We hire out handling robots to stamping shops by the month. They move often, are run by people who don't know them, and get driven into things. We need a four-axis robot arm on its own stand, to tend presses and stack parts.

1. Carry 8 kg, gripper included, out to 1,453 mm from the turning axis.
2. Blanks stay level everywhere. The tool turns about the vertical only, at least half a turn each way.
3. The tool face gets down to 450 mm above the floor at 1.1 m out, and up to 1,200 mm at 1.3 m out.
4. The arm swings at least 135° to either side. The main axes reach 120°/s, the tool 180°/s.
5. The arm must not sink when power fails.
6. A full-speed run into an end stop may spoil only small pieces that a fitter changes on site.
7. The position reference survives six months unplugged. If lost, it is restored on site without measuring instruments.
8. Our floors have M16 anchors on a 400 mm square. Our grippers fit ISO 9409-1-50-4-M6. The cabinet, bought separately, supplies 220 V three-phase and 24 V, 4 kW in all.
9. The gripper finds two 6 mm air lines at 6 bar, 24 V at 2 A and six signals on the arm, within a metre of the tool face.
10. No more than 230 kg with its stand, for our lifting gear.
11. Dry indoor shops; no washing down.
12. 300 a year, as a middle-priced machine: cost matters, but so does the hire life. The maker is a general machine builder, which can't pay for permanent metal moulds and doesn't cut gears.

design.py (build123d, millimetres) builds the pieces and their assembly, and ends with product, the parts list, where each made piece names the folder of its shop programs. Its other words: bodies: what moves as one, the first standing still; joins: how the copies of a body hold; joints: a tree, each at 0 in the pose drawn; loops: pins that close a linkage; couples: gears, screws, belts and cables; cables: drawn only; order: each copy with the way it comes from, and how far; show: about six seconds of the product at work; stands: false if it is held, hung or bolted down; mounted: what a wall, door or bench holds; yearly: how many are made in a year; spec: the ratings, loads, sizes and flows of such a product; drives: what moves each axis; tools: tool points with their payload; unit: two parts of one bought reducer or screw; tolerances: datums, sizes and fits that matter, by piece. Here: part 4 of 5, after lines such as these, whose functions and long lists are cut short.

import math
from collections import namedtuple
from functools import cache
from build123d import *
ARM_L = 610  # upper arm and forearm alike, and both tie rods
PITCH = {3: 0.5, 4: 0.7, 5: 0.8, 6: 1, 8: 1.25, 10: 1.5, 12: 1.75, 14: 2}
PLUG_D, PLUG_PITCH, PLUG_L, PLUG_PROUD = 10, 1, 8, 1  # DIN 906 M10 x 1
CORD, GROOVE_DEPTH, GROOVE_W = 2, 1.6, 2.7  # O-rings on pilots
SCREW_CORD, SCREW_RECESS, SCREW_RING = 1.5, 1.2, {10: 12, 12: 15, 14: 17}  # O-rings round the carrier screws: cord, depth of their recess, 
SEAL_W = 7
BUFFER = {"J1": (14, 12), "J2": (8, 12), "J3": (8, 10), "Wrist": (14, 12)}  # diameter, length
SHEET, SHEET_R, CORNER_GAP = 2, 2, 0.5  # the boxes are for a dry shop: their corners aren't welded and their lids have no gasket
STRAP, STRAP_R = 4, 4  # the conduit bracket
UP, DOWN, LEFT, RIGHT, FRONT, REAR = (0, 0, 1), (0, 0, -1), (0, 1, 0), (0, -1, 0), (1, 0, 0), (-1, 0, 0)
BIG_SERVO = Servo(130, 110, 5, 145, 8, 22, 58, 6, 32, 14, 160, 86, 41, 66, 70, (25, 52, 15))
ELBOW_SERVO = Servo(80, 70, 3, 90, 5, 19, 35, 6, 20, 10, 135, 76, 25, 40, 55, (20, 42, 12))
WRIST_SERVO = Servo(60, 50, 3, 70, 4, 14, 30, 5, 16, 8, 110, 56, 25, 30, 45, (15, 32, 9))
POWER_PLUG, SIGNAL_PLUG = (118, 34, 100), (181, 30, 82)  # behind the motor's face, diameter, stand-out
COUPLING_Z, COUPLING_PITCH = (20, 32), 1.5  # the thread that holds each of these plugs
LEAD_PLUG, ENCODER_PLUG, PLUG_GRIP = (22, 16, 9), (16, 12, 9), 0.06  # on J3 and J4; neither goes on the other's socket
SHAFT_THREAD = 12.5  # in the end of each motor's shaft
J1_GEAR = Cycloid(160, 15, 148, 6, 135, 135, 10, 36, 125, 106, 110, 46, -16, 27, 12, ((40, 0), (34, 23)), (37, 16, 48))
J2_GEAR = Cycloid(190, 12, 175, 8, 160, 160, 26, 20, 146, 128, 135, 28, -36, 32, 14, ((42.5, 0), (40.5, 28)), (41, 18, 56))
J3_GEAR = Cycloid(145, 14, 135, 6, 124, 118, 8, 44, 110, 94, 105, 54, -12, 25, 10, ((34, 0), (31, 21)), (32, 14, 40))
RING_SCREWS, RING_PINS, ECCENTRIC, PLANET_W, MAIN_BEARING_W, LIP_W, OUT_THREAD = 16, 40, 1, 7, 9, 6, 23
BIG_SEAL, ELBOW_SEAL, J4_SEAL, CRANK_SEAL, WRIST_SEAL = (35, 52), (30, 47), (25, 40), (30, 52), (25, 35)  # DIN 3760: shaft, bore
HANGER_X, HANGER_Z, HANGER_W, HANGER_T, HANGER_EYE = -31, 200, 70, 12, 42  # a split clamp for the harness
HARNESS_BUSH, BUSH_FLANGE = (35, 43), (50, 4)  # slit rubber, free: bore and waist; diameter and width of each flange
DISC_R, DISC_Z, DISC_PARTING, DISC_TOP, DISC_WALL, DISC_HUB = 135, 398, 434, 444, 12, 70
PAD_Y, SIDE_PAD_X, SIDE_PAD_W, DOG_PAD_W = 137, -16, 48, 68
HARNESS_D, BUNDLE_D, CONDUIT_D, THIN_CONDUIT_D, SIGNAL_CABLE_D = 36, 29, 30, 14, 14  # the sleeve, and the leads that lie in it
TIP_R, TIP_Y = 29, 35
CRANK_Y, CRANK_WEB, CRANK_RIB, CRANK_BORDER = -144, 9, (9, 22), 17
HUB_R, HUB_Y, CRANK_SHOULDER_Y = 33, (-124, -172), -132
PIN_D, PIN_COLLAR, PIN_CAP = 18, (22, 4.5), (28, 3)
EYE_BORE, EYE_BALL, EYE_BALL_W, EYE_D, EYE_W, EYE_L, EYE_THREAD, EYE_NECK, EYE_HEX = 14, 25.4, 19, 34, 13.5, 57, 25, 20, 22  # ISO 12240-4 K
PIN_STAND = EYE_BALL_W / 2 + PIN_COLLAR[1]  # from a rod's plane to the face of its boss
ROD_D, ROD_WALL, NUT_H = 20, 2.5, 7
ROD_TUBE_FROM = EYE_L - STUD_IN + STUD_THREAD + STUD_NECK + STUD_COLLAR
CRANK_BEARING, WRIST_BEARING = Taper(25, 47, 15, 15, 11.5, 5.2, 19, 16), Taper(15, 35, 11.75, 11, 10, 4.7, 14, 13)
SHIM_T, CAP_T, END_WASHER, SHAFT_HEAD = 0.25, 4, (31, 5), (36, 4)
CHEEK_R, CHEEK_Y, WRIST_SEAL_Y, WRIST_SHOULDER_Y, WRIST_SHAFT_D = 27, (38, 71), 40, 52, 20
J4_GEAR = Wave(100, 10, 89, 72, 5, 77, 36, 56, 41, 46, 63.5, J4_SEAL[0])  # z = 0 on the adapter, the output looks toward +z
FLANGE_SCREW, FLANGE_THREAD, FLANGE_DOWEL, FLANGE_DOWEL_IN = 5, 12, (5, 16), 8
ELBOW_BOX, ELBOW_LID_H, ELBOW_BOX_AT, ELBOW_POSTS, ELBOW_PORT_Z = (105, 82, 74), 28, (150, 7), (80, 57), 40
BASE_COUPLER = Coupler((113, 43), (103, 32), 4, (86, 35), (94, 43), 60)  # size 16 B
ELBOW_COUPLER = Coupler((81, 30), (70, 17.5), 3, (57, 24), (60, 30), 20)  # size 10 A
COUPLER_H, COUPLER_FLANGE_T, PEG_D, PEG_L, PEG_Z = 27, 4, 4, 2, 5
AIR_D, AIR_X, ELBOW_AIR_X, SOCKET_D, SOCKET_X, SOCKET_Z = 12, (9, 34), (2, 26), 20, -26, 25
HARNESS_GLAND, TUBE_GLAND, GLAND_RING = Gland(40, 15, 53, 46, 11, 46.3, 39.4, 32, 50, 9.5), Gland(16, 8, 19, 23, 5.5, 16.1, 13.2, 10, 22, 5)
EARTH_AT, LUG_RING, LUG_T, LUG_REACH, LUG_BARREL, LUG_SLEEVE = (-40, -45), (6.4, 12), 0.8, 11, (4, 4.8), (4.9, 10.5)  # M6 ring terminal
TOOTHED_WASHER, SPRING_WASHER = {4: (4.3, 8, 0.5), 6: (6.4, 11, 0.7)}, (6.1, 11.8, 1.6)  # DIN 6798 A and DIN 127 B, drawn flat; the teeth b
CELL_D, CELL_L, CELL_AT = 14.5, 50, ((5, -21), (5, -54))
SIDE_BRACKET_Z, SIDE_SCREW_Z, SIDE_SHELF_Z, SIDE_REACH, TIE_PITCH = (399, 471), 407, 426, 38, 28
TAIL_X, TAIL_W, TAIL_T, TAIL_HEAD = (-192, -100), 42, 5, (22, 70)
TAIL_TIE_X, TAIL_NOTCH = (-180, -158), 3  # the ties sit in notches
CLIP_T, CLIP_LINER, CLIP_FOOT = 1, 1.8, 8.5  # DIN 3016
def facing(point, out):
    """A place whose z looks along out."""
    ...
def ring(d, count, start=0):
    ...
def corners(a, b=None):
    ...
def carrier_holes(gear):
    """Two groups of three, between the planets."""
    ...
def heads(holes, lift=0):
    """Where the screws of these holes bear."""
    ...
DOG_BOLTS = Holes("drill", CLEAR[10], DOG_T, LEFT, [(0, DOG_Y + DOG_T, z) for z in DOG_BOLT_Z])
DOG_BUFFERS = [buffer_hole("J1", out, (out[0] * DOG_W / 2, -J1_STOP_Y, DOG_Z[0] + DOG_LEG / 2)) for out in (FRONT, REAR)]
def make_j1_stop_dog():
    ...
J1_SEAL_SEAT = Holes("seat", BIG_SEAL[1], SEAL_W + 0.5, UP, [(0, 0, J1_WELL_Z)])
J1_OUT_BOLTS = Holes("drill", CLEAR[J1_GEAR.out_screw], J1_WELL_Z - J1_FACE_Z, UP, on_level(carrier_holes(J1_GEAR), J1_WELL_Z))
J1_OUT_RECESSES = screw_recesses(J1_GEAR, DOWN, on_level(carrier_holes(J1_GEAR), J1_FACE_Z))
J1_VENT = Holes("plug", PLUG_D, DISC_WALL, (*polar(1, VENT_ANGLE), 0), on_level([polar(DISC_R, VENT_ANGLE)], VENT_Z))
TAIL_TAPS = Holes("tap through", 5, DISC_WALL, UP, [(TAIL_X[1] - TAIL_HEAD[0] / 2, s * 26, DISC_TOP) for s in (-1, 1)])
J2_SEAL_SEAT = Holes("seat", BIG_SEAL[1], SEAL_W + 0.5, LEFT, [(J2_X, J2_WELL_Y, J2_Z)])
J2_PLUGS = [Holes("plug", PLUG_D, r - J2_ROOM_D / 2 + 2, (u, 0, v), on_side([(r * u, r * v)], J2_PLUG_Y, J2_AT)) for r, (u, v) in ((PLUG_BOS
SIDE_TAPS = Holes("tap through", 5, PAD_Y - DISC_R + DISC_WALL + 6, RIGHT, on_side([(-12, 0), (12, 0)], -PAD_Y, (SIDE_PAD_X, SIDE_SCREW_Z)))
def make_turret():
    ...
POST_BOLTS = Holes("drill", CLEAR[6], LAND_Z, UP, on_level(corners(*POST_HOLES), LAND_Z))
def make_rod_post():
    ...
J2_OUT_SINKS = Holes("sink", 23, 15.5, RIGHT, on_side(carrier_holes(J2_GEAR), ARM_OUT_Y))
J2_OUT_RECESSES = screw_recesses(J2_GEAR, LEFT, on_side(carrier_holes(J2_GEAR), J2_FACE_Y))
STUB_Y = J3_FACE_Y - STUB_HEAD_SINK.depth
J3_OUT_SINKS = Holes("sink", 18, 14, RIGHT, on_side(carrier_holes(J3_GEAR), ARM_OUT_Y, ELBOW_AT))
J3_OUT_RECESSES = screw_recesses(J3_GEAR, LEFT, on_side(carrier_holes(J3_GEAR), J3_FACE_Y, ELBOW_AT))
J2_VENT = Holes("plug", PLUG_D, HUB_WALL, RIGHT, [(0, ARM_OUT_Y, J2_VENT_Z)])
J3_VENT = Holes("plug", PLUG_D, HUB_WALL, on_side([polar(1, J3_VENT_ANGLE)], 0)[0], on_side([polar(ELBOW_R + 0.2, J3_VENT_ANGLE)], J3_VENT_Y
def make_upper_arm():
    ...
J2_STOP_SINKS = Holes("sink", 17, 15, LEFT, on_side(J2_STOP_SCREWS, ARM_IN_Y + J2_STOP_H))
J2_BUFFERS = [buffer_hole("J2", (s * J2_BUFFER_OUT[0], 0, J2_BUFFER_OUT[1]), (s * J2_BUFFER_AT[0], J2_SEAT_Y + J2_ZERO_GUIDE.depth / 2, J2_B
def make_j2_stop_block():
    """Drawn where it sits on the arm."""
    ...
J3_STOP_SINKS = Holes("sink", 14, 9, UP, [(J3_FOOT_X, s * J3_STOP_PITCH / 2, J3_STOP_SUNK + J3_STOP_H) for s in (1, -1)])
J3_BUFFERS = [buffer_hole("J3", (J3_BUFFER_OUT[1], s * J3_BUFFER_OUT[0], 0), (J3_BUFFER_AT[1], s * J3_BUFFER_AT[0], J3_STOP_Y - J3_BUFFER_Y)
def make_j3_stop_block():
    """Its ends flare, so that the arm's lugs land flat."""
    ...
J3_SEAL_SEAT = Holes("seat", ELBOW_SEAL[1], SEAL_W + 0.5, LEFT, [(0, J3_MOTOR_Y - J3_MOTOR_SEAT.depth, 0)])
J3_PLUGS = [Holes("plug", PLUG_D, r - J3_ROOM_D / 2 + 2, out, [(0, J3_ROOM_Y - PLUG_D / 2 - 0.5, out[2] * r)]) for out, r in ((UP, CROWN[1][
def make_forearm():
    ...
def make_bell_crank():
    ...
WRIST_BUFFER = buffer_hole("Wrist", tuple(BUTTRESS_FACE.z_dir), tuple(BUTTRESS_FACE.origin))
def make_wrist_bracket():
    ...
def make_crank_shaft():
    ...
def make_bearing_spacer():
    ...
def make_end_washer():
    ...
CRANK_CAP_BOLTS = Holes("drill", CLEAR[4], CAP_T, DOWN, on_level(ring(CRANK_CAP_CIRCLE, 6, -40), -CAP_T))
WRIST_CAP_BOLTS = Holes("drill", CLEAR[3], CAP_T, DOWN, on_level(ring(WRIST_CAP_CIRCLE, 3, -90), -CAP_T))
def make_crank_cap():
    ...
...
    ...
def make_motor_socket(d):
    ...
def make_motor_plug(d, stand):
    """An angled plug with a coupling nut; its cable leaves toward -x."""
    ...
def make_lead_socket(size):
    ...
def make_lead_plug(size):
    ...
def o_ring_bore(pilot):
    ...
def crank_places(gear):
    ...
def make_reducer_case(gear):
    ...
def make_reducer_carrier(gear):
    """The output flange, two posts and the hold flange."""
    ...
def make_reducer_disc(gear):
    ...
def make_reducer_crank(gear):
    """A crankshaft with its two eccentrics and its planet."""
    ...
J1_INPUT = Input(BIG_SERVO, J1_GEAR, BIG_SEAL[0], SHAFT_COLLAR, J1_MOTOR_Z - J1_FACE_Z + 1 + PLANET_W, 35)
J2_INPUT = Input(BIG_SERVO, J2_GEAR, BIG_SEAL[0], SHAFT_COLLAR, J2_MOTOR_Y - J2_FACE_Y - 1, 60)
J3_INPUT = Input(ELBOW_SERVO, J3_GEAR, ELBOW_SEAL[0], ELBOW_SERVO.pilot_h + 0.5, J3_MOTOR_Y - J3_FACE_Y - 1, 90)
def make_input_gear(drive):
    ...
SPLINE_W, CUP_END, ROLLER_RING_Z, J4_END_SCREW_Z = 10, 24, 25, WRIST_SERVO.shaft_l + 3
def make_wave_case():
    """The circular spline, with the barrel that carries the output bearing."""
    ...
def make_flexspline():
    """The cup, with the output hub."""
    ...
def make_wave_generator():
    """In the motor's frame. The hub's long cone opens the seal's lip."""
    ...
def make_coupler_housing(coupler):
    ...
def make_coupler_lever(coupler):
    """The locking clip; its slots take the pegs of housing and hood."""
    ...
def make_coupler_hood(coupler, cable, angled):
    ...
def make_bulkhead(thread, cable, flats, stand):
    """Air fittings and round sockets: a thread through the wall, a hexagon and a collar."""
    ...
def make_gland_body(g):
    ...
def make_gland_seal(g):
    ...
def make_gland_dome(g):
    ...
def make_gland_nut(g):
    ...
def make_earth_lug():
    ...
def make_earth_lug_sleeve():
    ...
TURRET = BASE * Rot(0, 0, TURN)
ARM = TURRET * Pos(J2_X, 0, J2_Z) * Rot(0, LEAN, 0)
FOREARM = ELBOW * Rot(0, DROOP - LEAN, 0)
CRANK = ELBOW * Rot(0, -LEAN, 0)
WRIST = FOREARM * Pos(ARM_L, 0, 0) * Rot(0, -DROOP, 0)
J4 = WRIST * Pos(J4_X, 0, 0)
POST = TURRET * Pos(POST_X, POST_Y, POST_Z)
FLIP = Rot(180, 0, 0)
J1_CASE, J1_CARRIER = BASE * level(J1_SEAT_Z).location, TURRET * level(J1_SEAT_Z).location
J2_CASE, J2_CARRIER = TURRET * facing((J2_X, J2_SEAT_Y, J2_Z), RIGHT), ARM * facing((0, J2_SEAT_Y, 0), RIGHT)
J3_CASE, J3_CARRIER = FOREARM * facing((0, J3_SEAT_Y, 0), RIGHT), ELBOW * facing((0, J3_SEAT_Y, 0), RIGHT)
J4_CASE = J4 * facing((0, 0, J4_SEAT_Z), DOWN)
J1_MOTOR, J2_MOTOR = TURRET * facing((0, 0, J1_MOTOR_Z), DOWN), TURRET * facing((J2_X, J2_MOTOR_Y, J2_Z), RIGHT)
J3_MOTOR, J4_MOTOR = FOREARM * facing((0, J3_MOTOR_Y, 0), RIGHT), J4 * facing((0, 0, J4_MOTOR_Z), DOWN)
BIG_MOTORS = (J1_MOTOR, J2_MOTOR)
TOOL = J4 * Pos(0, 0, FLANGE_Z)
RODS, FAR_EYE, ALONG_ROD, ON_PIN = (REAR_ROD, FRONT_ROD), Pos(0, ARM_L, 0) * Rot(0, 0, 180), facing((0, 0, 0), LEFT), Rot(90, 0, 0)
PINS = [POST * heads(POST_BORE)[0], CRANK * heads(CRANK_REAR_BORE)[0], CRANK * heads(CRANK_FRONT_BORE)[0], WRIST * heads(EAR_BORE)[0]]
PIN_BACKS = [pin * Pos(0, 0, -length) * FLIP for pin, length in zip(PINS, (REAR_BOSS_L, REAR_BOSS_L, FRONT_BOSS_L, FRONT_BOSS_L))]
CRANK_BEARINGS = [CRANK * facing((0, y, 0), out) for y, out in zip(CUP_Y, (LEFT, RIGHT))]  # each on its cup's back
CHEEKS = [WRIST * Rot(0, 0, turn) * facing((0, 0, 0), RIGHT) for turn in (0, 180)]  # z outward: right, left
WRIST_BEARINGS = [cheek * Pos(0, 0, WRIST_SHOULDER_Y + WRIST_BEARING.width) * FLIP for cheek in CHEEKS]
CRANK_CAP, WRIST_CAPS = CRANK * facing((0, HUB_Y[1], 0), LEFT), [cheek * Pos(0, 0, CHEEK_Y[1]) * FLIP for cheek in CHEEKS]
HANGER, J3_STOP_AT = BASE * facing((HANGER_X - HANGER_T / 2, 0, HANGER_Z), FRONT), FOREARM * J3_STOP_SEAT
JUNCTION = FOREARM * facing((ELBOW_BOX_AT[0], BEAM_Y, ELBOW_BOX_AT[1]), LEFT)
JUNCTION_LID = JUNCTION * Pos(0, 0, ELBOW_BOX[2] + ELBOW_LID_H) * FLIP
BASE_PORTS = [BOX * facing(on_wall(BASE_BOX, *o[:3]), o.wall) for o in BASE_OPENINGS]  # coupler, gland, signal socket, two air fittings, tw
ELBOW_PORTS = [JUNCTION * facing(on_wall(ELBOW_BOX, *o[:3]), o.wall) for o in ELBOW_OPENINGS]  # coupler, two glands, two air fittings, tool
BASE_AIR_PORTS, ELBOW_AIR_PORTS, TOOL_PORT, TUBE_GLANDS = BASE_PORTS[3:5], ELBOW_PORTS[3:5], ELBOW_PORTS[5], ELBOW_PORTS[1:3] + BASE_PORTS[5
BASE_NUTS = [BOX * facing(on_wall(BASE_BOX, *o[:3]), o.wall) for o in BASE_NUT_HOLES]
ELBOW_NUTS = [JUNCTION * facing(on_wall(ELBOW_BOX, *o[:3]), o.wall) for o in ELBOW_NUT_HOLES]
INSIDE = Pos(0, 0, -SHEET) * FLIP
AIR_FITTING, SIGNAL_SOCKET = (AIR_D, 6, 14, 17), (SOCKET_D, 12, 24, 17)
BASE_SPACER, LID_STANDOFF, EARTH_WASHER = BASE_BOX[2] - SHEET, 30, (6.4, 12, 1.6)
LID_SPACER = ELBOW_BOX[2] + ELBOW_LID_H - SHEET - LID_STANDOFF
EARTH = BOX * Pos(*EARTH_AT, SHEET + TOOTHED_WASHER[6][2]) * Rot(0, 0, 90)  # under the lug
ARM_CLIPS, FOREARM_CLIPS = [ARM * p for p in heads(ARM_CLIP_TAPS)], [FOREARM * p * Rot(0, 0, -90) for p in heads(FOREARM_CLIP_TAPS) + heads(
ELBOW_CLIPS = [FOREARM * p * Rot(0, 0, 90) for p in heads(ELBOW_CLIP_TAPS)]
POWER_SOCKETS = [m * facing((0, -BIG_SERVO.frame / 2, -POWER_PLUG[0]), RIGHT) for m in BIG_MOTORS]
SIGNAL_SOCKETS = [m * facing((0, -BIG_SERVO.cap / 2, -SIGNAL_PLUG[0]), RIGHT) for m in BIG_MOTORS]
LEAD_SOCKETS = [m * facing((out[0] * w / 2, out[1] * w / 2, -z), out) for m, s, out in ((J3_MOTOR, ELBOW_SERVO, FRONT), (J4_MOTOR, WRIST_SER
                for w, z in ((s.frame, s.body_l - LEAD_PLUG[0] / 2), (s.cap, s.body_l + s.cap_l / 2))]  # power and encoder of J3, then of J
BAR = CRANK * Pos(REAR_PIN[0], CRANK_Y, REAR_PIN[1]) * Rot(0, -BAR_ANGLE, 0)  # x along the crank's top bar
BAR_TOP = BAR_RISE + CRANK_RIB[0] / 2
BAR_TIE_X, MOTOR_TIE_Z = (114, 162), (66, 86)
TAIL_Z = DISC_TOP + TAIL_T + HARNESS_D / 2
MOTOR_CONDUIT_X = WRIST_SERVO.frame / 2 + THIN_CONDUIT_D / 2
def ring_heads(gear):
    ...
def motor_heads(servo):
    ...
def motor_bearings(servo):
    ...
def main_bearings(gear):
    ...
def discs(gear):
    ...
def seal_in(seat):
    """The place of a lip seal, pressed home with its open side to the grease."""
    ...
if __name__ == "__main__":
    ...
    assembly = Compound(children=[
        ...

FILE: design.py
        BASE_PORTS[0] * make_coupler_hood(BASE_COUPLER, CONDUIT_D, False),  # Base connector hood
        *[p * INSIDE * make_clinch_nut(4) for p in BASE_NUTS],  # Base connector nut
        *[p * Pos(0, 0, COUPLER_FLANGE_T) * make_cap_screw(4, 8) for p in BASE_NUTS],  # Base connector screw
        BASE_PORTS[1] * make_gland_body(HARNESS_GLAND),  # Harness gland
        BASE_PORTS[1] * make_gland_seal(HARNESS_GLAND),  # Harness gland seal
        BASE_PORTS[1] * make_gland_dome(HARNESS_GLAND),  # Harness gland dome
        BASE_PORTS[1] * make_gland_nut(HARNESS_GLAND),  # Harness gland nut
        EARTH * FLIP * make_ring(*TOOTHED_WASHER[6]),  # Earth toothed washer
        EARTH * make_earth_lug(),  # Earth ring terminal
        EARTH * make_earth_lug_sleeve(),  # Earth terminal sleeve
        EARTH * Pos(0, 0, LUG_T) * make_ring(*EARTH_WASHER),  # Earth washer
        EARTH * Pos(0, 0, LUG_T + EARTH_WASHER[2]) * make_ring(*SPRING_WASHER),  # Earth spring washer
        EARTH * Pos(0, 0, LUG_T + EARTH_WASHER[2] + SPRING_WASHER[2]) * make_cap_screw(6, 20),  # Earth screw
        BASE_PORTS[2] * make_bulkhead(*SIGNAL_SOCKET),  # Signal socket
        BASE_PORTS[2] * INSIDE * make_nut(SOCKET_D, SIGNAL_SOCKET[2], 3),  # Signal socket nut
        *[p * make_bulkhead(*AIR_FITTING) for p in BASE_AIR_PORTS],  # Base air fitting
        *[p * INSIDE * make_nut(AIR_D, 15, 2.5) for p in BASE_AIR_PORTS],  # Base air fitting nut

        J1_CASE * make_reducer_case(J1_GEAR),  # J1 reducer case
        *[J1_CASE * p * make_ball_bearing(J1_GEAR.carrier, J1_GEAR.bore, MAIN_BEARING_W) for p in main_bearings(J1_GEAR)],  # J1 main bearing
        J1_CASE * Pos(0, 0, J1_GEAR.nose) * FLIP * make_lip_seal(J1_GEAR.carrier, J1_GEAR.bore, LIP_W),  # J1 output seal
        J1_CARRIER * make_reducer_carrier(J1_GEAR),  # J1 reducer carrier
        *[J1_CARRIER * p * make_reducer_disc(J1_GEAR) for p in discs(J1_GEAR)],  # J1 cycloid disc
        *[J1_CARRIER * Pos(*p) * make_reducer_crank(J1_GEAR) for p in crank_places(J1_GEAR)],  # J1 planet crankshaft
        J1_MOTOR * make_input_gear(J1_INPUT),  # J1 input gear
        J1_CASE * Pos(0, 0, -J1_GEAR.back / 2) * make_o_ring(o_ring_bore(J1_GEAR.pilot)),  # J1 case O-ring
        J1_CARRIER * Pos(0, 0, J1_GEAR.face - 3) * make_o_ring(o_ring_bore(J1_GEAR.hub)),  # J1 carrier O-ring
        *[J1_CASE * p * make_cap_screw(6, 25) for p in ring_heads(J1_GEAR)],  # J1 ring screw
        TURRET * make_turret(),  # Turret
        *[TURRET * p * make_cap_screw(12, 45) for p in heads(J1_OUT_BOLTS)],  # J1 carrier screw
        *[TURRET * p * make_o_ring(SCREW_RING[12], SCREW_CORD) for p in heads(J1_OUT_RECESSES, -SCREW_RECESS / 2)],  # J1 screw O-ring
        TURRET * heads(J1_VENT, PLUG_PROUD)[0] * make_grease_plug(),  # J1 vent plug
        *[TURRET * seal_in(seat) * make_lip_seal(*BIG_SEAL) for seat in (J1_SEAL_SEAT, J2_SEAL_SEAT)],  # Main input seal
        TURRET * make_j1_stop_dog(),  # J1 stop dog
        *[TURRET * p * make_cap_screw(10, 30) for p in heads(DOG_BOLTS)],  # Dog screw
        *[TURRET * heads(h)[0] * make_buffer(*BUFFER["J1"]) for h in DOG_BUFFERS],  # J1 buffer

        *[m * make_servo_flange(BIG_SERVO) for m in BIG_MOTORS],  # Main motor flange
        *[m * make_servo_housing(BIG_SERVO) for m in BIG_MOTORS],  # Main motor housing
        *[m * make_servo_stator(BIG_SERVO) for m in BIG_MOTORS],  # Main motor stator
        *[m * make_servo_rotor(BIG_SERVO) for m in BIG_MOTORS],  # Main motor rotor
        *[m * p * make_ball_bearing(*BIG_SERVO.bearing) for m in BIG_MOTORS for p in motor_bearings(BIG_SERVO)],  # Main motor bearing
        *[m * make_servo_brake(BIG_SERVO) for m in BIG_MOTORS],  # Main motor brake
        *[m * make_servo_encoder(BIG_SERVO) for m in BIG_MOTORS],  # Main motor encoder
        *[m * make_servo_cover(BIG_SERVO) for m in BIG_MOTORS],  # Main motor cover
        *[p * make_motor_socket(POWER_PLUG[1]) for p in POWER_SOCKETS],  # Main motor power socket
        *[p * make_motor_socket(SIGNAL_PLUG[1]) for p in SIGNAL_SOCKETS],  # Main motor signal socket
        *[p * make_motor_plug(*POWER_PLUG[1:]) for p in POWER_SOCKETS],  # Power plug
        *[p * make_motor_plug(*SIGNAL_PLUG[1:]) for p in SIGNAL_SOCKETS],  # Signal plug
        *[m * key_place(BIG_SERVO) * make_key(BIG_SERVO) for m in BIG_MOTORS],  # Main motor key
        *[m * p * make_cap_screw(8, 30) for m in BIG_MOTORS for p in motor_heads(BIG_SERVO)],  # Main motor screw
        J1_MOTOR * Pos(0, 0, J1_INPUT.tip) * make_cap_screw(5, J1_INPUT.screw_l),  # J1 gear screw with thread lock
        J2_MOTOR * Pos(0, 0, J2_INPUT.tip) * make_cap_screw(5, J2_INPUT.screw_l),  # J2 gear screw with thread lock

        J2_CASE * make_reducer_case(J2_GEAR),  # J2 reducer case
        *[J2_CASE * p * make_ball_bearing(J2_GEAR.carrier, J2_GEAR.bore, MAIN_BEARING_W) for p in main_bearings(J2_GEAR)],  # J2 main bearing
        J2_CASE * Pos(0, 0, J2_GEAR.nose) * FLIP * make_lip_seal(J2_GEAR.carrier, J2_GEAR.bore, LIP_W),  # J2 output seal
        J2_CARRIER * make_reducer_carrier(J2_GEAR),  # J2 reducer carrier
        *[J2_CARRIER * p * make_reducer_disc(J2_GEAR) for p in discs(J2_GEAR)],  # J2 cycloid disc
        *[J2_CARRIER * Pos(*p) * make_reducer_crank(J2_GEAR) for p in crank_places(J2_GEAR)],  # J2 planet crankshaft
        J2_MOTOR * make_input_gear(J2_INPUT),  # J2 input gear
        J2_CASE * Pos(0, 0, -J2_GEAR.back / 2) * make_o_ring(o_ring_bore(J2_GEAR.pilot)),  # J2 case O-ring
        J2_CARRIER * Pos(0, 0, J2_GEAR.face - 3) * make_o_ring(o_ring_bore(J2_GEAR.hub)),  # J2 carrier O-ring
        *[J2_CASE * p * make_cap_screw(8, 25) for p in ring_heads(J2_GEAR)],  # J2 ring screw
        *[TURRET * heads(h, PLUG_PROUD)[0] * make_grease_plug() for h in J2_PLUGS],  # J2 grease plug
        ARM * make_upper_arm(),  # Upper arm
        *[ARM * p * make_cap_screw(14, 50) for p in heads(J2_OUT_SINKS, -J2_OUT_SINKS.depth)],  # J2 carrier screw
        *[ARM * p * make_o_ring(SCREW_RING[14], SCREW_CORD) for p in heads(J2_OUT_RECESSES, -SCREW_RECESS / 2)],  # J2 screw O-ring
        ARM * heads(J2_VENT, PLUG_PROUD)[0] * make_grease_plug(),  # J2 vent plug
        ARM * heads(J3_VENT, PLUG_PROUD)[0] * make_grease_plug(),  # J3 vent plug
        ARM * make_j2_stop_block(),  # J2 stop block
        *[ARM * p * make_cap_screw(10, 50) for p in heads(J2_STOP_SINKS, -J2_STOP_SINKS.depth)],  # J2 stop screw
        *[ARM * heads(h)[0] * make_buffer(*BUFFER["J2"]) for h in J2_BUFFERS],  # J2 buffer

        J3_CASE * make_reducer_case(J3_GEAR),  # J3 reducer case
        *[J3_CASE * p * make_ball_bearing(J3_GEAR.carrier, J3_GEAR.bore, MAIN_BEARING_W) for p in main_bearings(J3_GEAR)],  # J3 main bearing
        J3_CASE * Pos(0, 0, J3_GEAR.nose) * FLIP * make_lip_seal(J3_GEAR.carrier, J3_GEAR.bore, LIP_W),  # J3 output seal
        J3_CARRIER * make_reducer_carrier(J3_GEAR),  # J3 reducer carrier
        *[J3_CARRIER * p * make_reducer_disc(J3_GEAR) for p in discs(J3_GEAR)],  # J3 cycloid disc
        *[J3_CARRIER * Pos(*p) * make_reducer_crank(J3_GEAR) for p in crank_places(J3_GEAR)],  # J3 planet crankshaft
        J3_MOTOR * make_input_gear(J3_INPUT),  # J3 input gear
        J3_CASE * Pos(0, 0, -J3_GEAR.back / 2) * make_o_ring(o_ring_bore(J3_GEAR.pilot)),  # J3 case O-ring
        J3_CARRIER * Pos(0, 0, J3_GEAR.face - 3) * make_o_ring(o_ring_bore(J3_GEAR.hub)),  # J3 carrier O-ring
        *[J3_CASE * p * make_cap_screw(6, 25) for p in ring_heads(J3_GEAR)],  # J3 ring screw
        J3_STOP_AT * make_j3_stop_block(),  # J3 stop block
        *[J3_STOP_AT * p * make_cap_screw(8, 55) for p in heads(J3_STOP_SINKS, -J3_STOP_SINKS.depth)],  # J3 stop screw
        *[J3_STOP_AT * heads(h)[0] * make_buffer(*BUFFER["J3"]) for h in J3_BUFFERS],  # J3 buffer
        *[ARM * p * make_cap_screw(10, 45) for p in heads(J3_OUT_SINKS, -J3_OUT_SINKS.depth)],  # J3 carrier screw
        *[ARM * p * make_o_ring(SCREW_RING[10], SCREW_CORD) for p in heads(J3_OUT_RECESSES, -SCREW_RECESS / 2)],  # J3 screw O-ring
        FOREARM * make_forearm(),  # Forearm
        *[FOREARM * heads(h, PLUG_PROUD)[0] * make_grease_plug() for h in J3_PLUGS],  # J3 grease plug
        FOREARM * seal_in(J3_SEAL_SEAT) * make_lip_seal(*ELBOW_SEAL),  # J3 input seal
        J3_MOTOR * make_servo_flange(ELBOW_SERVO),  # J3 motor flange
        J3_MOTOR * make_servo_housing(ELBOW_SERVO),  # J3 motor housing
        J3_MOTOR * make_servo_stator(ELBOW_SERVO),  # J3 motor stator
        J3_MOTOR * make_servo_rotor(ELBOW_SERVO),  # J3 motor rotor
        *[J3_MOTOR * p * make_ball_bearing(*ELBOW_SERVO.bearing) for p in motor_bearings(ELBOW_SERVO)],  # J3 motor bearing
        J3_MOTOR * make_servo_brake(ELBOW_SERVO),  # J3 motor brake
        J3_MOTOR * make_servo_encoder(ELBOW_SERVO),  # J3 motor encoder
        J3_MOTOR * make_servo_cover(ELBOW_SERVO),  # J3 motor cover
        LEAD_SOCKETS[0] * make_lead_socket(LEAD_PLUG),  # J3 motor socket
        LEAD_SOCKETS[0] * make_lead_plug(LEAD_PLUG),  # J3 motor plug
        LEAD_SOCKETS[1] * make_lead_socket(ENCODER_PLUG),  # J3 encoder socket
        LEAD_SOCKETS[1] * make_lead_plug(ENCODER_PLUG),  # J3 encoder plug
        J3_MOTOR * key_place(ELBOW_SERVO) * make_key(ELBOW_SERVO),  # J3 motor key
        J3_MOTOR * Pos(0, 0, J3_INPUT.tip) * make_cap_screw(4, J3_INPUT.screw_l),  # J3 gear screw with thread lock
        *[J3_MOTOR * p * make_cap_screw(5, 20) for p in motor_heads(ELBOW_SERVO)],  # J3 motor screw

        JUNCTION * make_elbow_box(),  # Elbow box
        *[JUNCTION * Pos(x, y, SHEET) * make_cap_screw(5, 12) for x, y in ELBOW_FLOOR[0][1]],  # Elbow box screw
        *[JUNCTION * Pos(x, y, 0) * make_ring(4, CLINCH[4], LID_STANDOFF) for x, y in corners(*ELBOW_POSTS)],  # Lid standoff
        *[JUNCTION * Pos(x, y, LID_STANDOFF) * make_hex_spacer(LID_SPACER) for x, y in corners(*ELBOW_POSTS)],  # Lid spacer
        JUNCTION_LID * make_elbow_box_lid(),  # Elbow box lid
        *[JUNCTION_LID * Pos(x, y, 0) * FLIP * make_button_screw(4, 10) for x, y in corners(*ELBOW_POSTS)],  # Elbow lid screw
        ELBOW_PORTS[0] * make_coupler_housing(ELBOW_COUPLER),  # Elbow connector
        ELBOW_PORTS[0] * make_coupler_lever(ELBOW_COUPLER),  # Elbow connector clip
        ELBOW_PORTS[0] * make_coupler_hood(ELBOW_COUPLER, SIGNAL_CABLE_D, True),  # Elbow connector hood
        *[p * INSIDE * make_clinch_nut(3) for p in ELBOW_NUTS],  # Elbow connector nut
        *[p * Pos(0, 0, COUPLER_FLANGE_T) * make_cap_screw(3, 8) for p in ELBOW_NUTS],  # Elbow connector screw
        *[p * make_gland_body(TUBE_GLAND) for p in TUBE_GLANDS],  # Tube gland

        *[p * make_gland_seal(TUBE_GLAND) for p in TUBE_GLANDS],  # Tube gland seal
        *[p * make_gland_dome(TUBE_GLAND) for p in TUBE_GLANDS],  # Tube gland dome
        *[p * make_gland_nut(TUBE_GLAND) for p in TUBE_GLANDS],  # Tube gland nut
        *[p * make_bulkhead(*AIR_FITTING) for p in ELBOW_AIR_PORTS],  # Elbow air fitting
        *[p * INSIDE * make_nut(AIR_D, 15, 2.5) for p in ELBOW_AIR_PORTS],  # Elbow air fitting nut
        TOOL_PORT * make_bulkhead(*SIGNAL_SOCKET),  # Tool socket
        TOOL_PORT * INSIDE * make_nut(SOCKET_D, SIGNAL_SOCKET[2], 3),  # Tool socket nut

        ARM * facing((0, STUB_Y, ARM_L), RIGHT) * make_crank_shaft(),  # Crank shaft
        CRANK * make_bell_crank(),  # Bell crank
        CRANK * facing((0, HUB_Y[0] - 0.5, 0), RIGHT) * make_lip_seal(*CRANK_SEAL),  # Crank seal
        *[p * make_bearing_cup(CRANK_BEARING) for p in CRANK_BEARINGS],  # Crank bearing cup
        *[p * make_bearing_cone(CRANK_BEARING) for p in CRANK_BEARINGS],  # Crank bearing cone
        CRANK_BEARINGS[0] * FLIP * make_bearing_spacer(),  # Bearing spacer
        CRANK_BEARINGS[1] * FLIP * make_ring(CRANK_BEARING.bore + 0.1, 35, SHIM_T),  # Crank shim
        CRANK_BEARINGS[1] * Pos(0, 0, CRANK_BEARING.width) * make_end_washer(),  # End washer
        CRANK_BEARINGS[1] * Pos(0, 0, CRANK_BEARING.width + END_WASHER[1]) * make_countersunk_screw(),  # End screw
        CRANK_CAP * make_crank_cap(),  # Crank cap
        *[CRANK_CAP * p * make_button_screw(4, 12) for p in heads(CRANK_CAP_BOLTS)],  # Crank cap screw

        WRIST * make_wrist_bracket(),  # Wrist bracket
        WRIST * heads(WRIST_BUFFER)[0] * make_buffer(*BUFFER["Wrist"]),  # Wrist buffer
        FOREARM * facing((ARM_L, 0, 0), RIGHT) * make_wrist_shaft(),  # Wrist shaft
        FOREARM * facing((ARM_L, TIP_Y, 0), LEFT) * make_wrist_sleeve(),  # Wrist sleeve
        FOREARM * Pos(ARM_L, 0, SHAFT_FLAT[1] - WRIST_SHAFT_D / 2 - SET_SCREW_L) * FLIP * make_set_screw(),  # Wrist set screw with thread lock
        *[cheek * Pos(0, 0, WRIST_SEAL_Y) * make_lip_seal(*WRIST_SEAL) for cheek in CHEEKS],  # Wrist seal
        *[p * make_bearing_cup(WRIST_BEARING) for p in WRIST_BEARINGS],  # Wrist bearing cup
        *[p * make_bearing_cone(WRIST_BEARING) for p in WRIST_BEARINGS],  # Wrist bearing cone
        *[p * FLIP * make_ring(28, WRIST_BEARING.outer - 0.2, SHIM_T) for p in WRIST_BEARINGS],  # Wrist shim
        *[p * make_wrist_cap() for p in WRIST_CAPS],  # Wrist cap
        *[cap * p * make_button_screw(3, 10) for cap in WRIST_CAPS for p in heads(WRIST_CAP_BOLTS)],  # Wrist cap screw
        J4 * make_motor_adapter(),  # Motor adapter
        *[J4 * p * make_cap_screw(5, 14) for p in heads(ADAPTER_SINKS, -ADAPTER_SINKS.depth)],  # Adapter screw
        J4 * seal_in(J4_SEAL_SEAT) * make_lip_seal(*J4_SEAL),  # J4 input seal
        J4_MOTOR * make_servo_flange(WRIST_SERVO),  # J4 motor flange
        J4_MOTOR * make_servo_housing(WRIST_SERVO),  # J4 motor housing
        J4_MOTOR * make_servo_stator(WRIST_SERVO),  # J4 motor stator
        J4_MOTOR * make_servo_rotor(WRIST_SERVO),  # J4 motor rotor
        *[J4_MOTOR * p * make_ball_bearing(*WRIST_SERVO.bearing) for p in motor_bearings(WRIST_SERVO)],  # J4 motor bearing
        J4_MOTOR * make_servo_brake(WRIST_SERVO),  # J4 motor brake
        J4_MOTOR * make_servo_encoder(WRIST_SERVO),  # J4 motor encoder
        J4_MOTOR * make_servo_cover(WRIST_SERVO),  # J4 motor cover
        LEAD_SOCKETS[2] * make_lead_socket(LEAD_PLUG),  # J4 motor socket
        LEAD_SOCKETS[2] * make_lead_plug(LEAD_PLUG),  # J4 motor plug
        LEAD_SOCKETS[3] * make_lead_socket(ENCODER_PLUG),  # J4 encoder socket
        LEAD_SOCKETS[3] * make_lead_plug(ENCODER_PLUG),  # J4 encoder plug
        J4_MOTOR * key_place(WRIST_SERVO) * make_key(WRIST_SERVO),  # J4 motor key
        *[J4_MOTOR * p * make_cap_screw(4, 16) for p in motor_heads(WRIST_SERVO)],  # J4 motor screw
        J4_MOTOR * make_wave_generator(),  # Wave generator
        J4_MOTOR * Pos(0, 0, J4_END_SCREW_Z) * make_cap_screw(4, 12),  # J4 gear screw with thread lock
        J4_CASE * make_wave_case(),  # Circular spline
        J4_CASE * make_flexspline(),  # Flexspline
        J4_CASE * Pos(0, 0, ROLLER_RING_Z) * make_ball_bearing(J4_GEAR.output, J4_GEAR.pitch + 7, MAIN_BEARING_W),  # J4 crossed roller bearing
        J4_CASE * Pos(0, 0, 0.2 - J4_GEAR.pilot_h / 2) * make_o_ring(o_ring_bore(J4_GEAR.pilot)),  # J4 case O-ring
        *[J4_CASE * Pos(x, y, J4_GEAR.flange_t) * make_cap_screw(4, 20) for x, y in ring(J4_GEAR.circle, 8, 22.5)],  # J4 ring screw
        TOOL * heads(FLANGE_DOWEL_BORE, -FLANGE_DOWEL_BORE.depth - FLANGE_DOWEL_IN)[0] * make_dowel(*FLANGE_DOWEL),  # Flange dowel
        TOOL * make_tool_flange(),  # Tool flange
        *[TOOL * p * make_cap_screw(FLANGE_SCREW, 16) for p in heads(FLANGE_SINKS, -FLANGE_SINKS.depth)],  # Flange screw

        POST * make_rod_post(),  # Rod post
        *[POST * p * make_cap_screw(6, 20) for p in heads(POST_BOLTS)],  # Post screw
        *[p * make_rear_rod_pin() for p in PINS[:2]],  # Rear rod pin
        *[p * make_front_rod_pin() for p in PINS[2:]],  # Front rod pin
        *[p * make_pin_cap() for p in PIN_BACKS],  # Pin cap
        PIN_BACKS[0] * Pos(0, 0, PIN_CAP[1]) * make_button_screw(10, 16),  # Post pin screw with thread lock
        *[p * Pos(0, 0, PIN_CAP[1]) * make_cap_screw(10, 16) for p in PIN_BACKS[1:]],  # Pin screw with thread lock
        *[p * Pos(0, 0, PIN_STAND) * ON_PIN * make_rod_end_ball() for p in PINS[0::2]],  # Right-hand rod end ball
        *[p * Pos(0, 0, PIN_STAND) * ON_PIN * make_rod_end_ball() for p in PINS[1::2]],  # Left-hand rod end ball
        *[p * Pos(0, 0, PIN_STAND + EYE_BALL_W / 2) * make_ring(10.5, 20, 2) for p in PINS],  # Eye washer
        *[p * Pos(0, 0, PIN_STAND + EYE_BALL_W / 2 + 2) * make_cap_screw(10, 16) for p in PINS],  # Eye screw with thread lock
        *[rod * ON_PIN * make_rod_end() for rod in RODS],  # Right-hand rod end
        *[rod * FAR_EYE * ON_PIN * make_rod_end() for rod in RODS],  # Left-hand rod end
        *[rod * ALONG_ROD * Pos(0, 0, EYE_L) * make_nut(EYE_BORE, 21, NUT_H) for rod in RODS],  # Right-hand lock nut
        *[rod * FAR_EYE * ALONG_ROD * Pos(0, 0, EYE_L) * make_nut(EYE_BORE, 21, NUT_H) for rod in RODS],  # Left-hand lock nut
        *[rod * ALONG_ROD * Pos(0, 0, ROD_TUBE_FROM) * FLIP * make_rod_stud() for rod in RODS],  # Right-hand stud
        *[rod * FAR_EYE * ALONG_ROD * Pos(0, 0, ROD_TUBE_FROM) * FLIP * make_rod_stud() for rod in RODS],  # Left-hand stud
        *[rod * ALONG_ROD * Pos(0, 0, ROD_TUBE_FROM) * make_rod_tube() for rod in RODS],  # Rod tube

        TURRET * Pos(0, 0, DISC_TOP) * make_harness_bracket(),  # Harness bracket
        *[TURRET * p * make_button_screw(5, 12) for p in heads(TAIL_TAPS, TAIL_T)],  # Harness bracket screw with thread lock
        *[TURRET * facing((x, 0, TAIL_Z), FRONT) * make_cable_tie(HARNESS_D, TAIL_W - 2 * TAIL_NOTCH, HARNESS_D / 2 + TAIL_T) for x in TAIL_TIE_X],  # Harness tie
        TURRET * make_conduit_bracket(),  # Conduit bracket
        *[TURRET * p * make_button_screw(5, 12) for p in heads(SIDE_TAPS, STRAP)],  # Conduit bracket screw with thread lock
        *[TURRET * facing((SIDE_PAD_X + s * TIE_PITCH / 2, SIDE_CONDUIT_Y, SIDE_CONDUIT_Z), FRONT) * Rot(0, 0, -90) * make_cable_tie(CONDUIT_D, CONDUIT_D, CONDUIT_D / 2 + STRAP) for s in (-1, 1)],  # Conduit tie
        *[p * make_p_clip(CONDUIT_D, 15, 6) for p in ARM_CLIPS],  # Arm clip
        *[p * make_p_clip_liner(CONDUIT_D, 15) for p in ARM_CLIPS],  # Arm clip liner
        *[p * Pos(0, 0, 2 * CLIP_T) * make_cap_screw(6, 12) for p in ARM_CLIPS],  # Arm clip screw
        *[BAR * facing((x, 0, BAR_TOP + CONDUIT_D / 2), FRONT) * make_cable_tie(CONDUIT_D, CRANK_RIB[1] - 4, CONDUIT_D / 2 + BAR_TOP + CRANK_BORDER) for x in BAR_TIE_X],  # Crank tie
        *[p * make_p_clip(CONDUIT_D, 15, 6) for p in ELBOW_CLIPS],  # Elbow clip
        *[p * make_p_clip_liner(CONDUIT_D, 15) for p in ELBOW_CLIPS],  # Elbow clip liner
        *[p * Pos(0, 0, 2 * CLIP_T) * make_cap_screw(6, 16) for p in ELBOW_CLIPS],  # Elbow clip screw
        *[p * make_p_clip(THIN_CONDUIT_D, 12, 5) for p in FOREARM_CLIPS],  # Forearm clip
        *[p * make_p_clip_liner(THIN_CONDUIT_D, 12) for p in FOREARM_CLIPS],  # Forearm clip liner
        *[p * Pos(0, 0, 2 * CLIP_T) * make_cap_screw(5, 10) for p in FOREARM_CLIPS],  # Forearm clip screw
        *[J4 * Pos(MOTOR_CONDUIT_X, 0, z) * Rot(0, 0, -90) * make_cable_tie(THIN_CONDUIT_D, WRIST_SERVO.frame, MOTOR_CONDUIT_X + WRIST_SERVO.frame / 2, THIN_CONDUIT_D / 2) for z in MOTOR_TIE_Z],  # Motor tie
    ])


# ---------------------------------------------------------------- product
YELLOW, BLACK, STEEL = "#f2c21b paint", "#1b1b1d paint", "blackened steel"
IRON, CAST_ALLOY, MILD, SHAFT_STEEL, C45, ALLOY, DC01 = "ductile iron", "aluminium A356", "mild steel S235", "alloy steel 42CrMo4", "steel C45", "aluminium 6061-T6", "steel DC01"


def made(name, material, finish, **more):
    return {name: {"folder": name.lower().replace(" ", "_").replace("-", "_"), "material": material, "finish": finish, **more}}


def bought(name, sold_as, finish=None, material=None, grams=None, **more):
    given = {"finish": finish, "material": material, "grams": grams, **more}
    return {name: {"bought": sold_as, **{word: value for word, value in given.items() if value}}}


def thread(male, d, start, end, pitch=None, **more):
    return {"male": male, "d": d, "pitch": pitch or PITCH[d], "from": list(start), "to": list(end), **more}


def axial(male, d, z0, z1, pitch=None, **more):
    return [thread(male, d, (0, 0, z0), (0, 0, z1), pitch, **more)]


def servo_pieces(prefix, servo, sold_as, grams):
    parts = {"flange": ("aluminium", ALLOY), "housing": (BLACK, ALLOY), "stator": ("copper", "electrical steel M270-35A"), "rotor": ("ground steel", C45),
             "bearing": ("ground steel", "bearing steel 100Cr6"), "brake": (STEEL, MILD), "encoder": ("black plastic", "PBT-GF30"), "cover": (BLACK, ALLOY)}
    pieces = {}
    for (part, (finish, material)), mass in zip(parts.items(), grams):
        pieces |= bought(f"{prefix} motor {part}", sold_as, finish, material, mass, threads=part == "rotor" and axial(False, end_screw(servo), servo.shaft_l, servo.shaft_l - SHAFT_THREAD))
    return pieces | bought(f"{prefix} motor key", f"parallel key DIN6885 A {servo.key} x {servo.key} x {servo.key_l}, steel C45", "steel", C45, round(servo.key**2 * servo.key_l / 135, 1))


def screw_plug_pieces(name, d, pins, grams):
    size = f"M{d - 6}x{COUPLING_PITCH}"
    return (bought(f"Main motor {name.lower()} socket", MAIN_MOTOR, BLACK, ALLOY, grams // 2, threads=axial(True, d - 6, *COUPLING_Z, COUPLING_PITCH))
            | bought(f"{name} plug", f"angled keyed round plug with coupling nut {size}, {pins}", BLACK, ALLOY, grams, threads=axial(False, d - 6, *COUPLING_Z, COUPLING_PITCH)))


def plug_piece(name):
    return bought(name, "taper screw plug DIN906 M10x1, steel, hexagon socket 5", YELLOW, MILD, 3.9, threads=axial(True, PLUG_D, 0, -PLUG_L, PLUG_PITCH, taper="1:16"))


def buffer_piece(axis):
    d, length = BUFFER[axis]
    return bought(f"{axis} buffer", f"polyurethane rubber buffer, hollow, {d} x {length}, 90 Shore A", "#f2c21b plastic", "TPU", round(d * d * length / 1380, 1))


def reducer_pieces(axis, gear, sold_as, grams):
    taps = [thread(False, gear.out_screw, (x, y, gear.face), (x, y, gear.face - OUT_THREAD)) for x, y in carrier_holes(gear)]
    hard = "bearing steel 100Cr6"
    return {**bought(f"{axis} reducer case", sold_as, YELLOW, IRON, round(0.3 * grams)),
            **bought(f"{axis} reducer carrier", sold_as, "ground steel", SHAFT_STEEL, round(0.39 * grams), threads=taps),
            **bought(f"{axis} main bearing", sold_as, "ground steel", hard, round(0.03 * grams)),
            **bought(f"{axis} cycloid disc", sold_as, "ground steel", hard, round(0.08 * grams)),
            **bought(f"{axis} planet crankshaft", sold_as, "ground steel", hard, round(0.025 * grams)),
            **bought(f"{axis} input gear", sold_as, "ground steel", "case-hardening steel 16MnCr5", round(0.035 * grams)),
            **bought(f"{axis} output seal", sold_as, "brown rubber", "rubber FKM", round(0.005 * grams)),
            **bought(f"{axis} case O-ring", f"ORING {o_ring_bore(gear.pilot)}x{CORD}", material="rubber NBR"),
            **bought(f"{axis} carrier O-ring", f"ORING {o_ring_bore(gear.hub)}x{CORD}", material="rubber NBR"),
            **bought(f"{axis} screw O-ring", f"ORING {SCREW_RING[gear.out_screw]}x{SCREW_CORD}", material="rubber NBR"),
            **plug_piece(f"{axis} grease plug"), **plug_piece(f"{axis} vent plug"), **buffer_piece(axis)}


def lead_plug_pieces(axis, motor):
    plastic = "black plastic", "PBT-GF30 V0"
    return {**bought(f"{axis} motor socket", motor, *plastic, 2), **bought(f"{axis} motor plug", "keyed push-on servo power plug, 6 poles, 250 V, 15 A", *plastic, 4),
            **bought(f"{axis} encoder socket", motor, *plastic, 1), **bought(f"{axis} encoder plug", "keyed push-on servo encoder plug, 9 poles, 30 V, 1 A", *plastic, 2)}


def seal_piece(name, size):
    return bought(name, f"rotary shaft seal {size[0]} x {size[1]} x {SEAL_W}, type A, FKM", "brown rubber", "rubber FKM", round(size[1] / 3))


def clip_pieces(name, d, width, finish):
    sold_as = f"P-clip {d} mm, band {width} wide, rubber-lined steel"
    return bought(name, sold_as, finish, MILD, round(d / 2)) | bought(f"{name} liner", sold_as, "black rubber", "rubber EPDM", 3, flexible=True)


def gland_pieces(name, g, thinnest, grams):
    sold_as = f"cable gland M{g.d} x 1.5, cable {thinnest} to {g.cable} mm, nylon, IP68"
    return {**bought(name, sold_as, "black plastic", "PA6", grams[0], threads=axial(True, g.d, GLAND_RING, GLAND_RING - g.thread_l, 1.5)),
            **bought(f"{name} seal", sold_as, "black", "rubber", grams[1]), **bought(f"{name} dome", sold_as, "black plastic", "PA6", grams[2]),
            **bought(f"{name} nut", sold_as, "black plastic", "PA6", grams[3], threads=axial(False, g.d, -SHEET, -SHEET - g.nut_h, 1.5))}


def bulkhead_pieces(name, sold_as, size, nut_h, material, grams):
    return (bought(name, sold_as, "nickel", material, grams[0], threads=axial(True, size[0], 0, -SHEET - 7, 1))
            | bought(f"{name} nut", f"hex lock nut M{size[0]}x1", "nickel", "brass C360", grams[1], threads=axial(False, size[0], 0, nut_h, 1)))


def spacer_piece(name, height):
    return bought(name, f"hexagon standoff M4 x {height}, male-female, stud 8", "nickel", "brass C360", round(height / 3), threads=axial(True, 4, 0, -8) + axial(False, 4, height, height - 10))


def coupler_pieces(name, sold_as, finish, clip, grams):
    """The hood brings the supply, so it has the finger-safe sockets (IEC 60204-1)."""
    return (bought(name, f"{sold_as}, bulkhead housing with keyed pin insert", finish, "aluminium A380", grams[0])
            | bought(f"{name} clip", f"locking clip for a {sold_as.split(',')[0]}", clip, "PA6-GF30", grams[1])
            | bought(f"{name} hood", f"{sold_as}, hood with socket insert and cable gland", finish, "aluminium A380", grams[2]))


def rod_end_pieces(hand):
    sold_as, side_word = f"female rod end M14, {hand.lower()}, bore 14, 24 kN", hand.lower().split("-")[0]
    return {**bought(f"{hand} rod end", sold_as, "zinc steel", "zinc steel", 122, threads=axial(False, EYE_BORE, -EYE_L, EYE_THREAD - EYE_L, hand=side_word)),
            **bought(f"{hand} rod end ball", sold_as, "chrome", "bearing steel", 38),
            **bought(f"{hand} lock nut", f"thin nut ISO4035 M14, {hand.lower()}", "zinc steel", MILD, 12, threads=axial(False, EYE_BORE, 0, NUT_H, hand=side_word)),
            **made(f"{hand} stud", MILD, BLACK)}


def bearing_pieces(name, number, bearing, grams, shim):
    sold_as = f"taper roller bearing {number}, {bearing.bore} x {bearing.outer} x {bearing.width}"
    return (bought(f"{name} bearing cup", sold_as, "ground steel", "bearing steel 100Cr6", grams) | bought(f"{name} bearing cone", sold_as, "ground steel", "bearing steel 100Cr6", 2 * grams)
            | bought(f"{name} shim", f"shim ring DIN988 {shim}, chosen at assembly for a light preload", "steel", "spring steel", 0.8))


MAIN_MOTOR = "AC servo motor 130 frame, 1.5 kW, 220 V, 4.8 N m, 3000 rpm, with 24 V brake 12 N m and multi-turn absolute encoder"
J3_MOTOR_NAME = "AC servo motor 80 frame, 750 W, 220 V, 2.4 N m, 3000 rpm, with 24 V brake 3.2 N m and multi-turn absolute encoder"
J4_MOTOR_NAME = "AC servo motor 60 frame, 400 W, 220 V, 1.27 N m, 3000 rpm, with 24 V brake 1.5 N m and multi-turn absolute encoder"
RING_TERMINAL, AIR_FITTING_NAME = "crimp ring terminal M6, blue, 1.5-2.5 mm2", "bulkhead push-in pneumatic fitting M12 x 1, 6 mm tube, 10 bar"
WAVE_UNIT = "strain wave reducer, housed unit size 25, 80 to 1, 63 N m, with crossed roller bearing"
SCREWS = {  # piece: standard, finish
    "Foot screw": ("ISO4762 M14x35", STEEL), "Hanger screw": ("ISO4762 M6x25", STEEL), "J1 plate screw": ("ISO4762 M12x40", YELLOW), "J1 stop screw": ("ISO4762 M8x30", YELLOW),
    "Base lid screw": ("ISO7380 M4x10", STEEL), "Board screw": ("ISO4762 M3x8", STEEL), "Cell clip screw": ("ISO4762 M5x12", STEEL), "Base connector screw": ("ISO4762 M4x8", STEEL),
    "J1 ring screw": ("ISO4762 M6x25", YELLOW), "J1 carrier screw": ("ISO4762 M12x45", STEEL), "Dog screw": ("ISO4762 M10x30", YELLOW), "Main motor screw": ("ISO4762 M8x30", STEEL),
    "J1 gear screw with thread lock": ("ISO4762 M5x35", STEEL), "J2 gear screw with thread lock": ("ISO4762 M5x60", STEEL), "J2 ring screw": ("ISO4762 M8x25", YELLOW), "J2 carrier screw": ("ISO4762 M14x50", YELLOW),
    "J2 stop screw": ("ISO4762 M10x50", YELLOW), "J3 ring screw": ("ISO4762 M6x25", YELLOW), "J3 stop screw": ("ISO4762 M8x55", YELLOW), "J3 carrier screw": ("ISO4762 M10x45", YELLOW),
    "J3 gear screw with thread lock": ("ISO4762 M4x90", STEEL), "J3 motor screw": ("ISO4762 M5x20", STEEL), "Elbow box screw": ("ISO4762 M5x12", STEEL), "Elbow lid screw": ("ISO7380 M4x10", YELLOW),
    "Elbow connector screw": ("ISO4762 M3x8", STEEL), "End screw": ("ISO10642 M8x20", STEEL), "Crank cap screw": ("ISO7380 M4x12", YELLOW), "Wrist set screw with thread lock": ("ISO4026 M8x20", YELLOW),
    "Wrist cap screw": ("ISO7380 M3x10", YELLOW), "Adapter screw": ("ISO4762 M5x14", STEEL), "J4 motor screw": ("ISO4762 M4x16", STEEL), "J4 gear screw with thread lock": ("ISO4762 M4x12", STEEL),
    "J4 ring screw": ("ISO4762 M4x20", STEEL), "Flange screw": ("ISO4762 M5x16", STEEL), "Post screw": ("ISO4762 M6x20", YELLOW), "Pin screw with thread lock": ("ISO4762 M10x16", YELLOW),
    "Eye screw with thread lock": ("ISO4762 M10x16", STEEL), "Harness bracket screw with thread lock": ("ISO7380 M5x12", YELLOW), "Conduit bracket screw with thread lock": ("ISO7380 M5x12", YELLOW),
    "Arm clip screw": ("ISO4762 M6x12", STEEL), "Forearm clip screw": ("ISO4762 M5x10", STEEL), "Foot washer": ("ISO7089 M14", "zinc steel"), "Eye washer": ("ISO7089 M10", "zinc steel"),
    "Earth screw": ("ISO4762 M6x20", "zinc steel"), "Earth washer": ("ISO7089 M6", "zinc steel"), "Dowel": ("ISO2338 8x20", "ground steel"), "Board standoff": ("STANDOFF M3x8", "zinc steel"), "Lid standoff": ("STANDOFF M4x30", "zinc steel"),
    "Post pin screw with thread lock": ("ISO7380 M10x16", YELLOW),  # its low head lets the turret's motor be lifted past it
    "Base connector nut": ("CLINCH M4", "zinc steel"), "Elbow connector nut": ("CLINCH M3", "zinc steel"), "Foot dowel": ("ISO2338 8x20", "ground steel"),
    "Hanger cap screw": ("ISO4762 M6x40", STEEL), "Elbow clip screw": ("ISO4762 M6x16", STEEL),
}
PIECES = {
    **made("Floor plate", MILD, BLACK), **made("Pedestal tube", MILD, BLACK), **made("Pedestal gusset", MILD, BLACK), **made("Pedestal top", MILD, BLACK),
    **made("Column", IRON, YELLOW), **made("J1 plate", IRON, YELLOW), **made("Turret", IRON, YELLOW), **made("Rod post", IRON, YELLOW), **made("Upper arm", IRON, YELLOW),
    **made("Forearm", CAST_ALLOY, YELLOW), **made("Bell crank", CAST_ALLOY, YELLOW), **made("Wrist bracket", CAST_ALLOY, YELLOW),
    **made("Cable hanger", MILD, YELLOW), **made("J1 stop block", MILD, YELLOW), **made("J1 stop dog", MILD, YELLOW), **made("J2 stop block", MILD, YELLOW), **made("J3 stop block", MILD, YELLOW),
    **made("Crank shaft", SHAFT_STEEL, STEEL), **made("Wrist shaft", SHAFT_STEEL, STEEL), **made("Rear rod pin", SHAFT_STEEL, "zinc steel"), **made("Front rod pin", SHAFT_STEEL, "zinc steel"),
    **made("Bearing spacer", C45, STEEL), **made("End washer", C45, STEEL), **made("Pin cap", C45, YELLOW), **made("Tool flange", C45, STEEL),
    **made("Crank cap", ALLOY, YELLOW), **made("Wrist cap", ALLOY, YELLOW), **made("Motor adapter", ALLOY, YELLOW), **made("Rod tube", MILD, BLACK),
    **made("Base box", DC01, BLACK), **made("Base box lid", DC01, BLACK), **made("Elbow box", DC01, YELLOW), **made("Elbow box lid", DC01, YELLOW),
    **made("Conduit bracket", MILD, YELLOW), **made("Harness bracket", MILD, YELLOW), **made("Battery board", "FR4", "green"), **made("Wrist sleeve", SHAFT_STEEL, STEEL),
    **made("Hanger cap", MILD, YELLOW),
    **{name: {"bought": standard, "finish": finish} for name, (standard, finish) in SCREWS.items()},
    **servo_pieces("Main", BIG_SERVO, MAIN_MOTOR, (600, 1900, 2900, 2100, 130, 1000, 90, 250)),
    **servo_pieces("J3", ELBOW_SERVO, J3_MOTOR_NAME, (155, 800, 860, 830, 68, 440, 65, 150)),
    **servo_pieces("J4", WRIST_SERVO, J4_MOTOR_NAME, (72, 400, 375, 385, 30, 190, 40, 90)),
    **screw_plug_pieces("Power", POWER_PLUG[1], "6 pins, 500 V, 23 A", 110), **screw_plug_pieces("Signal", SIGNAL_PLUG[1], "10 pins, 50 V, 5 A", 84),
    **lead_plug_pieces("J3", J3_MOTOR_NAME), **lead_plug_pieces("J4", J4_MOTOR_NAME),
    **reducer_pieces("J1", J1_GEAR, "two-stage cycloidal reducer size 42N, 126 to 1, 412 N m, with main bearings", 6300),
    **reducer_pieces("J2", J2_GEAR, "two-stage cycloidal reducer size 40E, 121 to 1, 412 N m, with main bearings", 9300),
    **reducer_pieces("J3", J3_GEAR, "two-stage cycloidal reducer size 20E, 121 to 1, 167 N m, with main bearings", 4700),
    **bought("Circular spline", WAVE_UNIT, "ground steel", IRON, 750), **bought("Wave generator", WAVE_UNIT, "ground steel", "bearing steel 100Cr6", 200),
    **bought("J4 crossed roller bearing", WAVE_UNIT, "ground steel", "bearing steel 100Cr6", 100),
    **bought("Flexspline", WAVE_UNIT, "ground steel", SHAFT_STEEL, 350,
             threads=[thread(False, FLANGE_SCREW, (x, y, J4_GEAR.output_l), (x, y, J4_GEAR.output_l - FLANGE_THREAD)) for x, y in ring(J4_GEAR.out_circle, 8, 22.5)]),
    **bought("J4 case O-ring", f"ORING {o_ring_bore(J4_GEAR.pilot)}x{CORD}", material="rubber NBR"),
    **bought("Stop dowel", "hardened dowel pin 10 m6 x 40, steel, ISO 8734", "ground steel", "bearing steel 100Cr6", 24.4),
    **bought("Flange dowel", "hardened dowel pin 5 m6 x 16, steel, ISO 8734", "ground steel", "bearing steel 100Cr6", 2.4), **buffer_piece("Wrist"),
    **bought("Harness bush", f"slit rubber cable bush for a split clamp, bore {HARNESS_BUSH[0]}, waist {HARNESS_BUSH[1]} x {HANGER_T}, 60 Shore A", "black rubber", "rubber NBR", 16),
    **bought("Earth toothed washer", "serrated lock washer M6, DIN 6798 A", "zinc steel", "spring steel", 0.35), **bought("Lid toothed washer", "serrated lock washer M4, DIN 6798 A", STEEL, "spring steel", 0.14),
    **bought("Earth spring washer", "spring lock washer M6, DIN 127 B, 6.1 x 11.8 x 1.6", "zinc steel", "spring steel", 1),
    **seal_piece("Main input seal", BIG_SEAL), **seal_piece("J3 input seal", ELBOW_SEAL), **seal_piece("J4 input seal", J4_SEAL),
    **seal_piece("Crank seal", CRANK_SEAL), **seal_piece("Wrist seal", WRIST_SEAL),
    **bearing_pieces("Crank", 32005, CRANK_BEARING, 36, "25 x 35"), **bearing_pieces("Wrist", 30202, WRIST_BEARING, 16, "for a 35 bore"),
    **rod_end_pieces("Right-hand"), **rod_end_pieces("Left-hand"),
    **spacer_piece("Box spacer", BASE_SPACER), **spacer_piece("Lid spacer", LID_SPACER),
    **bought("Earth ring terminal", RING_TERMINAL, "tin", "copper, tinned", 1.06), **bought("Earth terminal sleeve", RING_TERMINAL, "blue plastic", "PVC", 0.09),
    **bought("Encoder cell", "lithium thionyl chloride cell ER14505, 3.6 V, 2.4 Ah, with leads and plug", "#1f6fb5 plastic", "PVC", 19),
    **clip_pieces("Cell clip", CELL_D, 12, "zinc steel"), **clip_pieces("Arm clip", CONDUIT_D, 15, "zinc steel"), **clip_pieces("Elbow clip", CONDUIT_D, 15, BLACK), **clip_pieces("Forearm clip", THIN_CONDUIT_D, 12, BLACK),
    **coupler_pieces("Base connector", "heavy-duty connector size 16 B, 400 V, modular: 6 poles of 40 A, 8 of 16 A, 25 for signals", "#8b8e90 paint", "#2d3f73 plastic", (250, 10, 380)),
    **coupler_pieces("Elbow connector", "heavy-duty connector size 10 A, 15 poles, 250 V, 10 A", BLACK, "black plastic", (100, 7, 80)),
    **gland_pieces("Harness gland", HARNESS_GLAND, 22, (39.2, 14.4, 27, 10.4)), **gland_pieces("Tube gland", TUBE_GLAND, 4.5, (3.3, 1, 2.1, 1.3)),
    **bulkhead_pieces("Signal socket", "round panel socket 20 mm, 8 pins, 5 A, for the tool's signals", SIGNAL_SOCKET, 3, "zinc", (30, 4.5)),
    **bulkhead_pieces("Tool socket", "round panel socket 20 mm, 8 female contacts, 5 A, for the gripper's lead", SIGNAL_SOCKET, 3, "zinc", (30, 4.5)),
    **bulkhead_pieces("Base air fitting", AIR_FITTING_NAME, AIR_FITTING, 2.5, "brass C360", (18, 1.7)),
    **bulkhead_pieces("Elbow air fitting", AIR_FITTING_NAME, AIR_FITTING, 2.5, "brass C360", (18, 1.7)),
    **{name: {"bought": "cable tie 4.8 x 300, nylon, 220 N", "finish": "black plastic", "material": "PA6", "grams": 1.5, "flexible": True} for name in ("Harness tie", "Conduit tie", "Crank tie", "Motor tie")},
}


def each(name, count, first=1):
    return [f"{name}-{k}" for k in range(first, first + count)]


def one(*names, number=1):
    return [f"{name}-{number}" for name in names]


def motor_case(prefix, number=1):
    sockets = one("Main motor power socket", "Main motor signal socket", number=number) if prefix == "Main" else one(f"{prefix} motor socket", f"{prefix} encoder socket")
    return one(*[f"{prefix} motor {part}" for part in ("flange", "housing", "stator", "brake", "encoder", "cover")], number=number) + each(f"{prefix} motor bearing", 2, 2 * number - 1) + sockets


def reducer_case(axis):
    return one(f"{axis} reducer case", f"{axis} output seal") + each(f"{axis} main bearing", 2)


def reducer_carrier(axis):
    return one(f"{axis} reducer carrier") + each(f"{axis} cycloid disc", 2) + each(f"{axis} planet crankshaft", 2)

def pin_set(number):
    """The pin with what is clamped to it: post, crank rear, crank front, wrist."""
    hand, rod = ("Left-hand", "Right-hand")[number % 2], (number + 1) // 2
    screw = f"Pin screw with thread lock-{number - 1}" if number > 1 else "Post pin screw with thread lock-1"
    return [f"{('Rear', 'Front')[rod - 1]} rod pin-{2 - number % 2}", f"{hand} rod end ball-{rod}", f"Pin cap-{number}", screw, *one("Eye washer", "Eye screw with thread lock", number=number)]


def rod_set(number):
    return one("Rod tube", *[f"{hand} {part}" for hand in ("Right-hand", "Left-hand") for part in ("stud", "lock nut", "rod end")], number=number)


def clip_set(name, count):
    return each(name, count) + each(f"{name} liner", count) + each(f"{name} screw", count)


BODIES = {
    "base": one("Floor plate", "Column"),
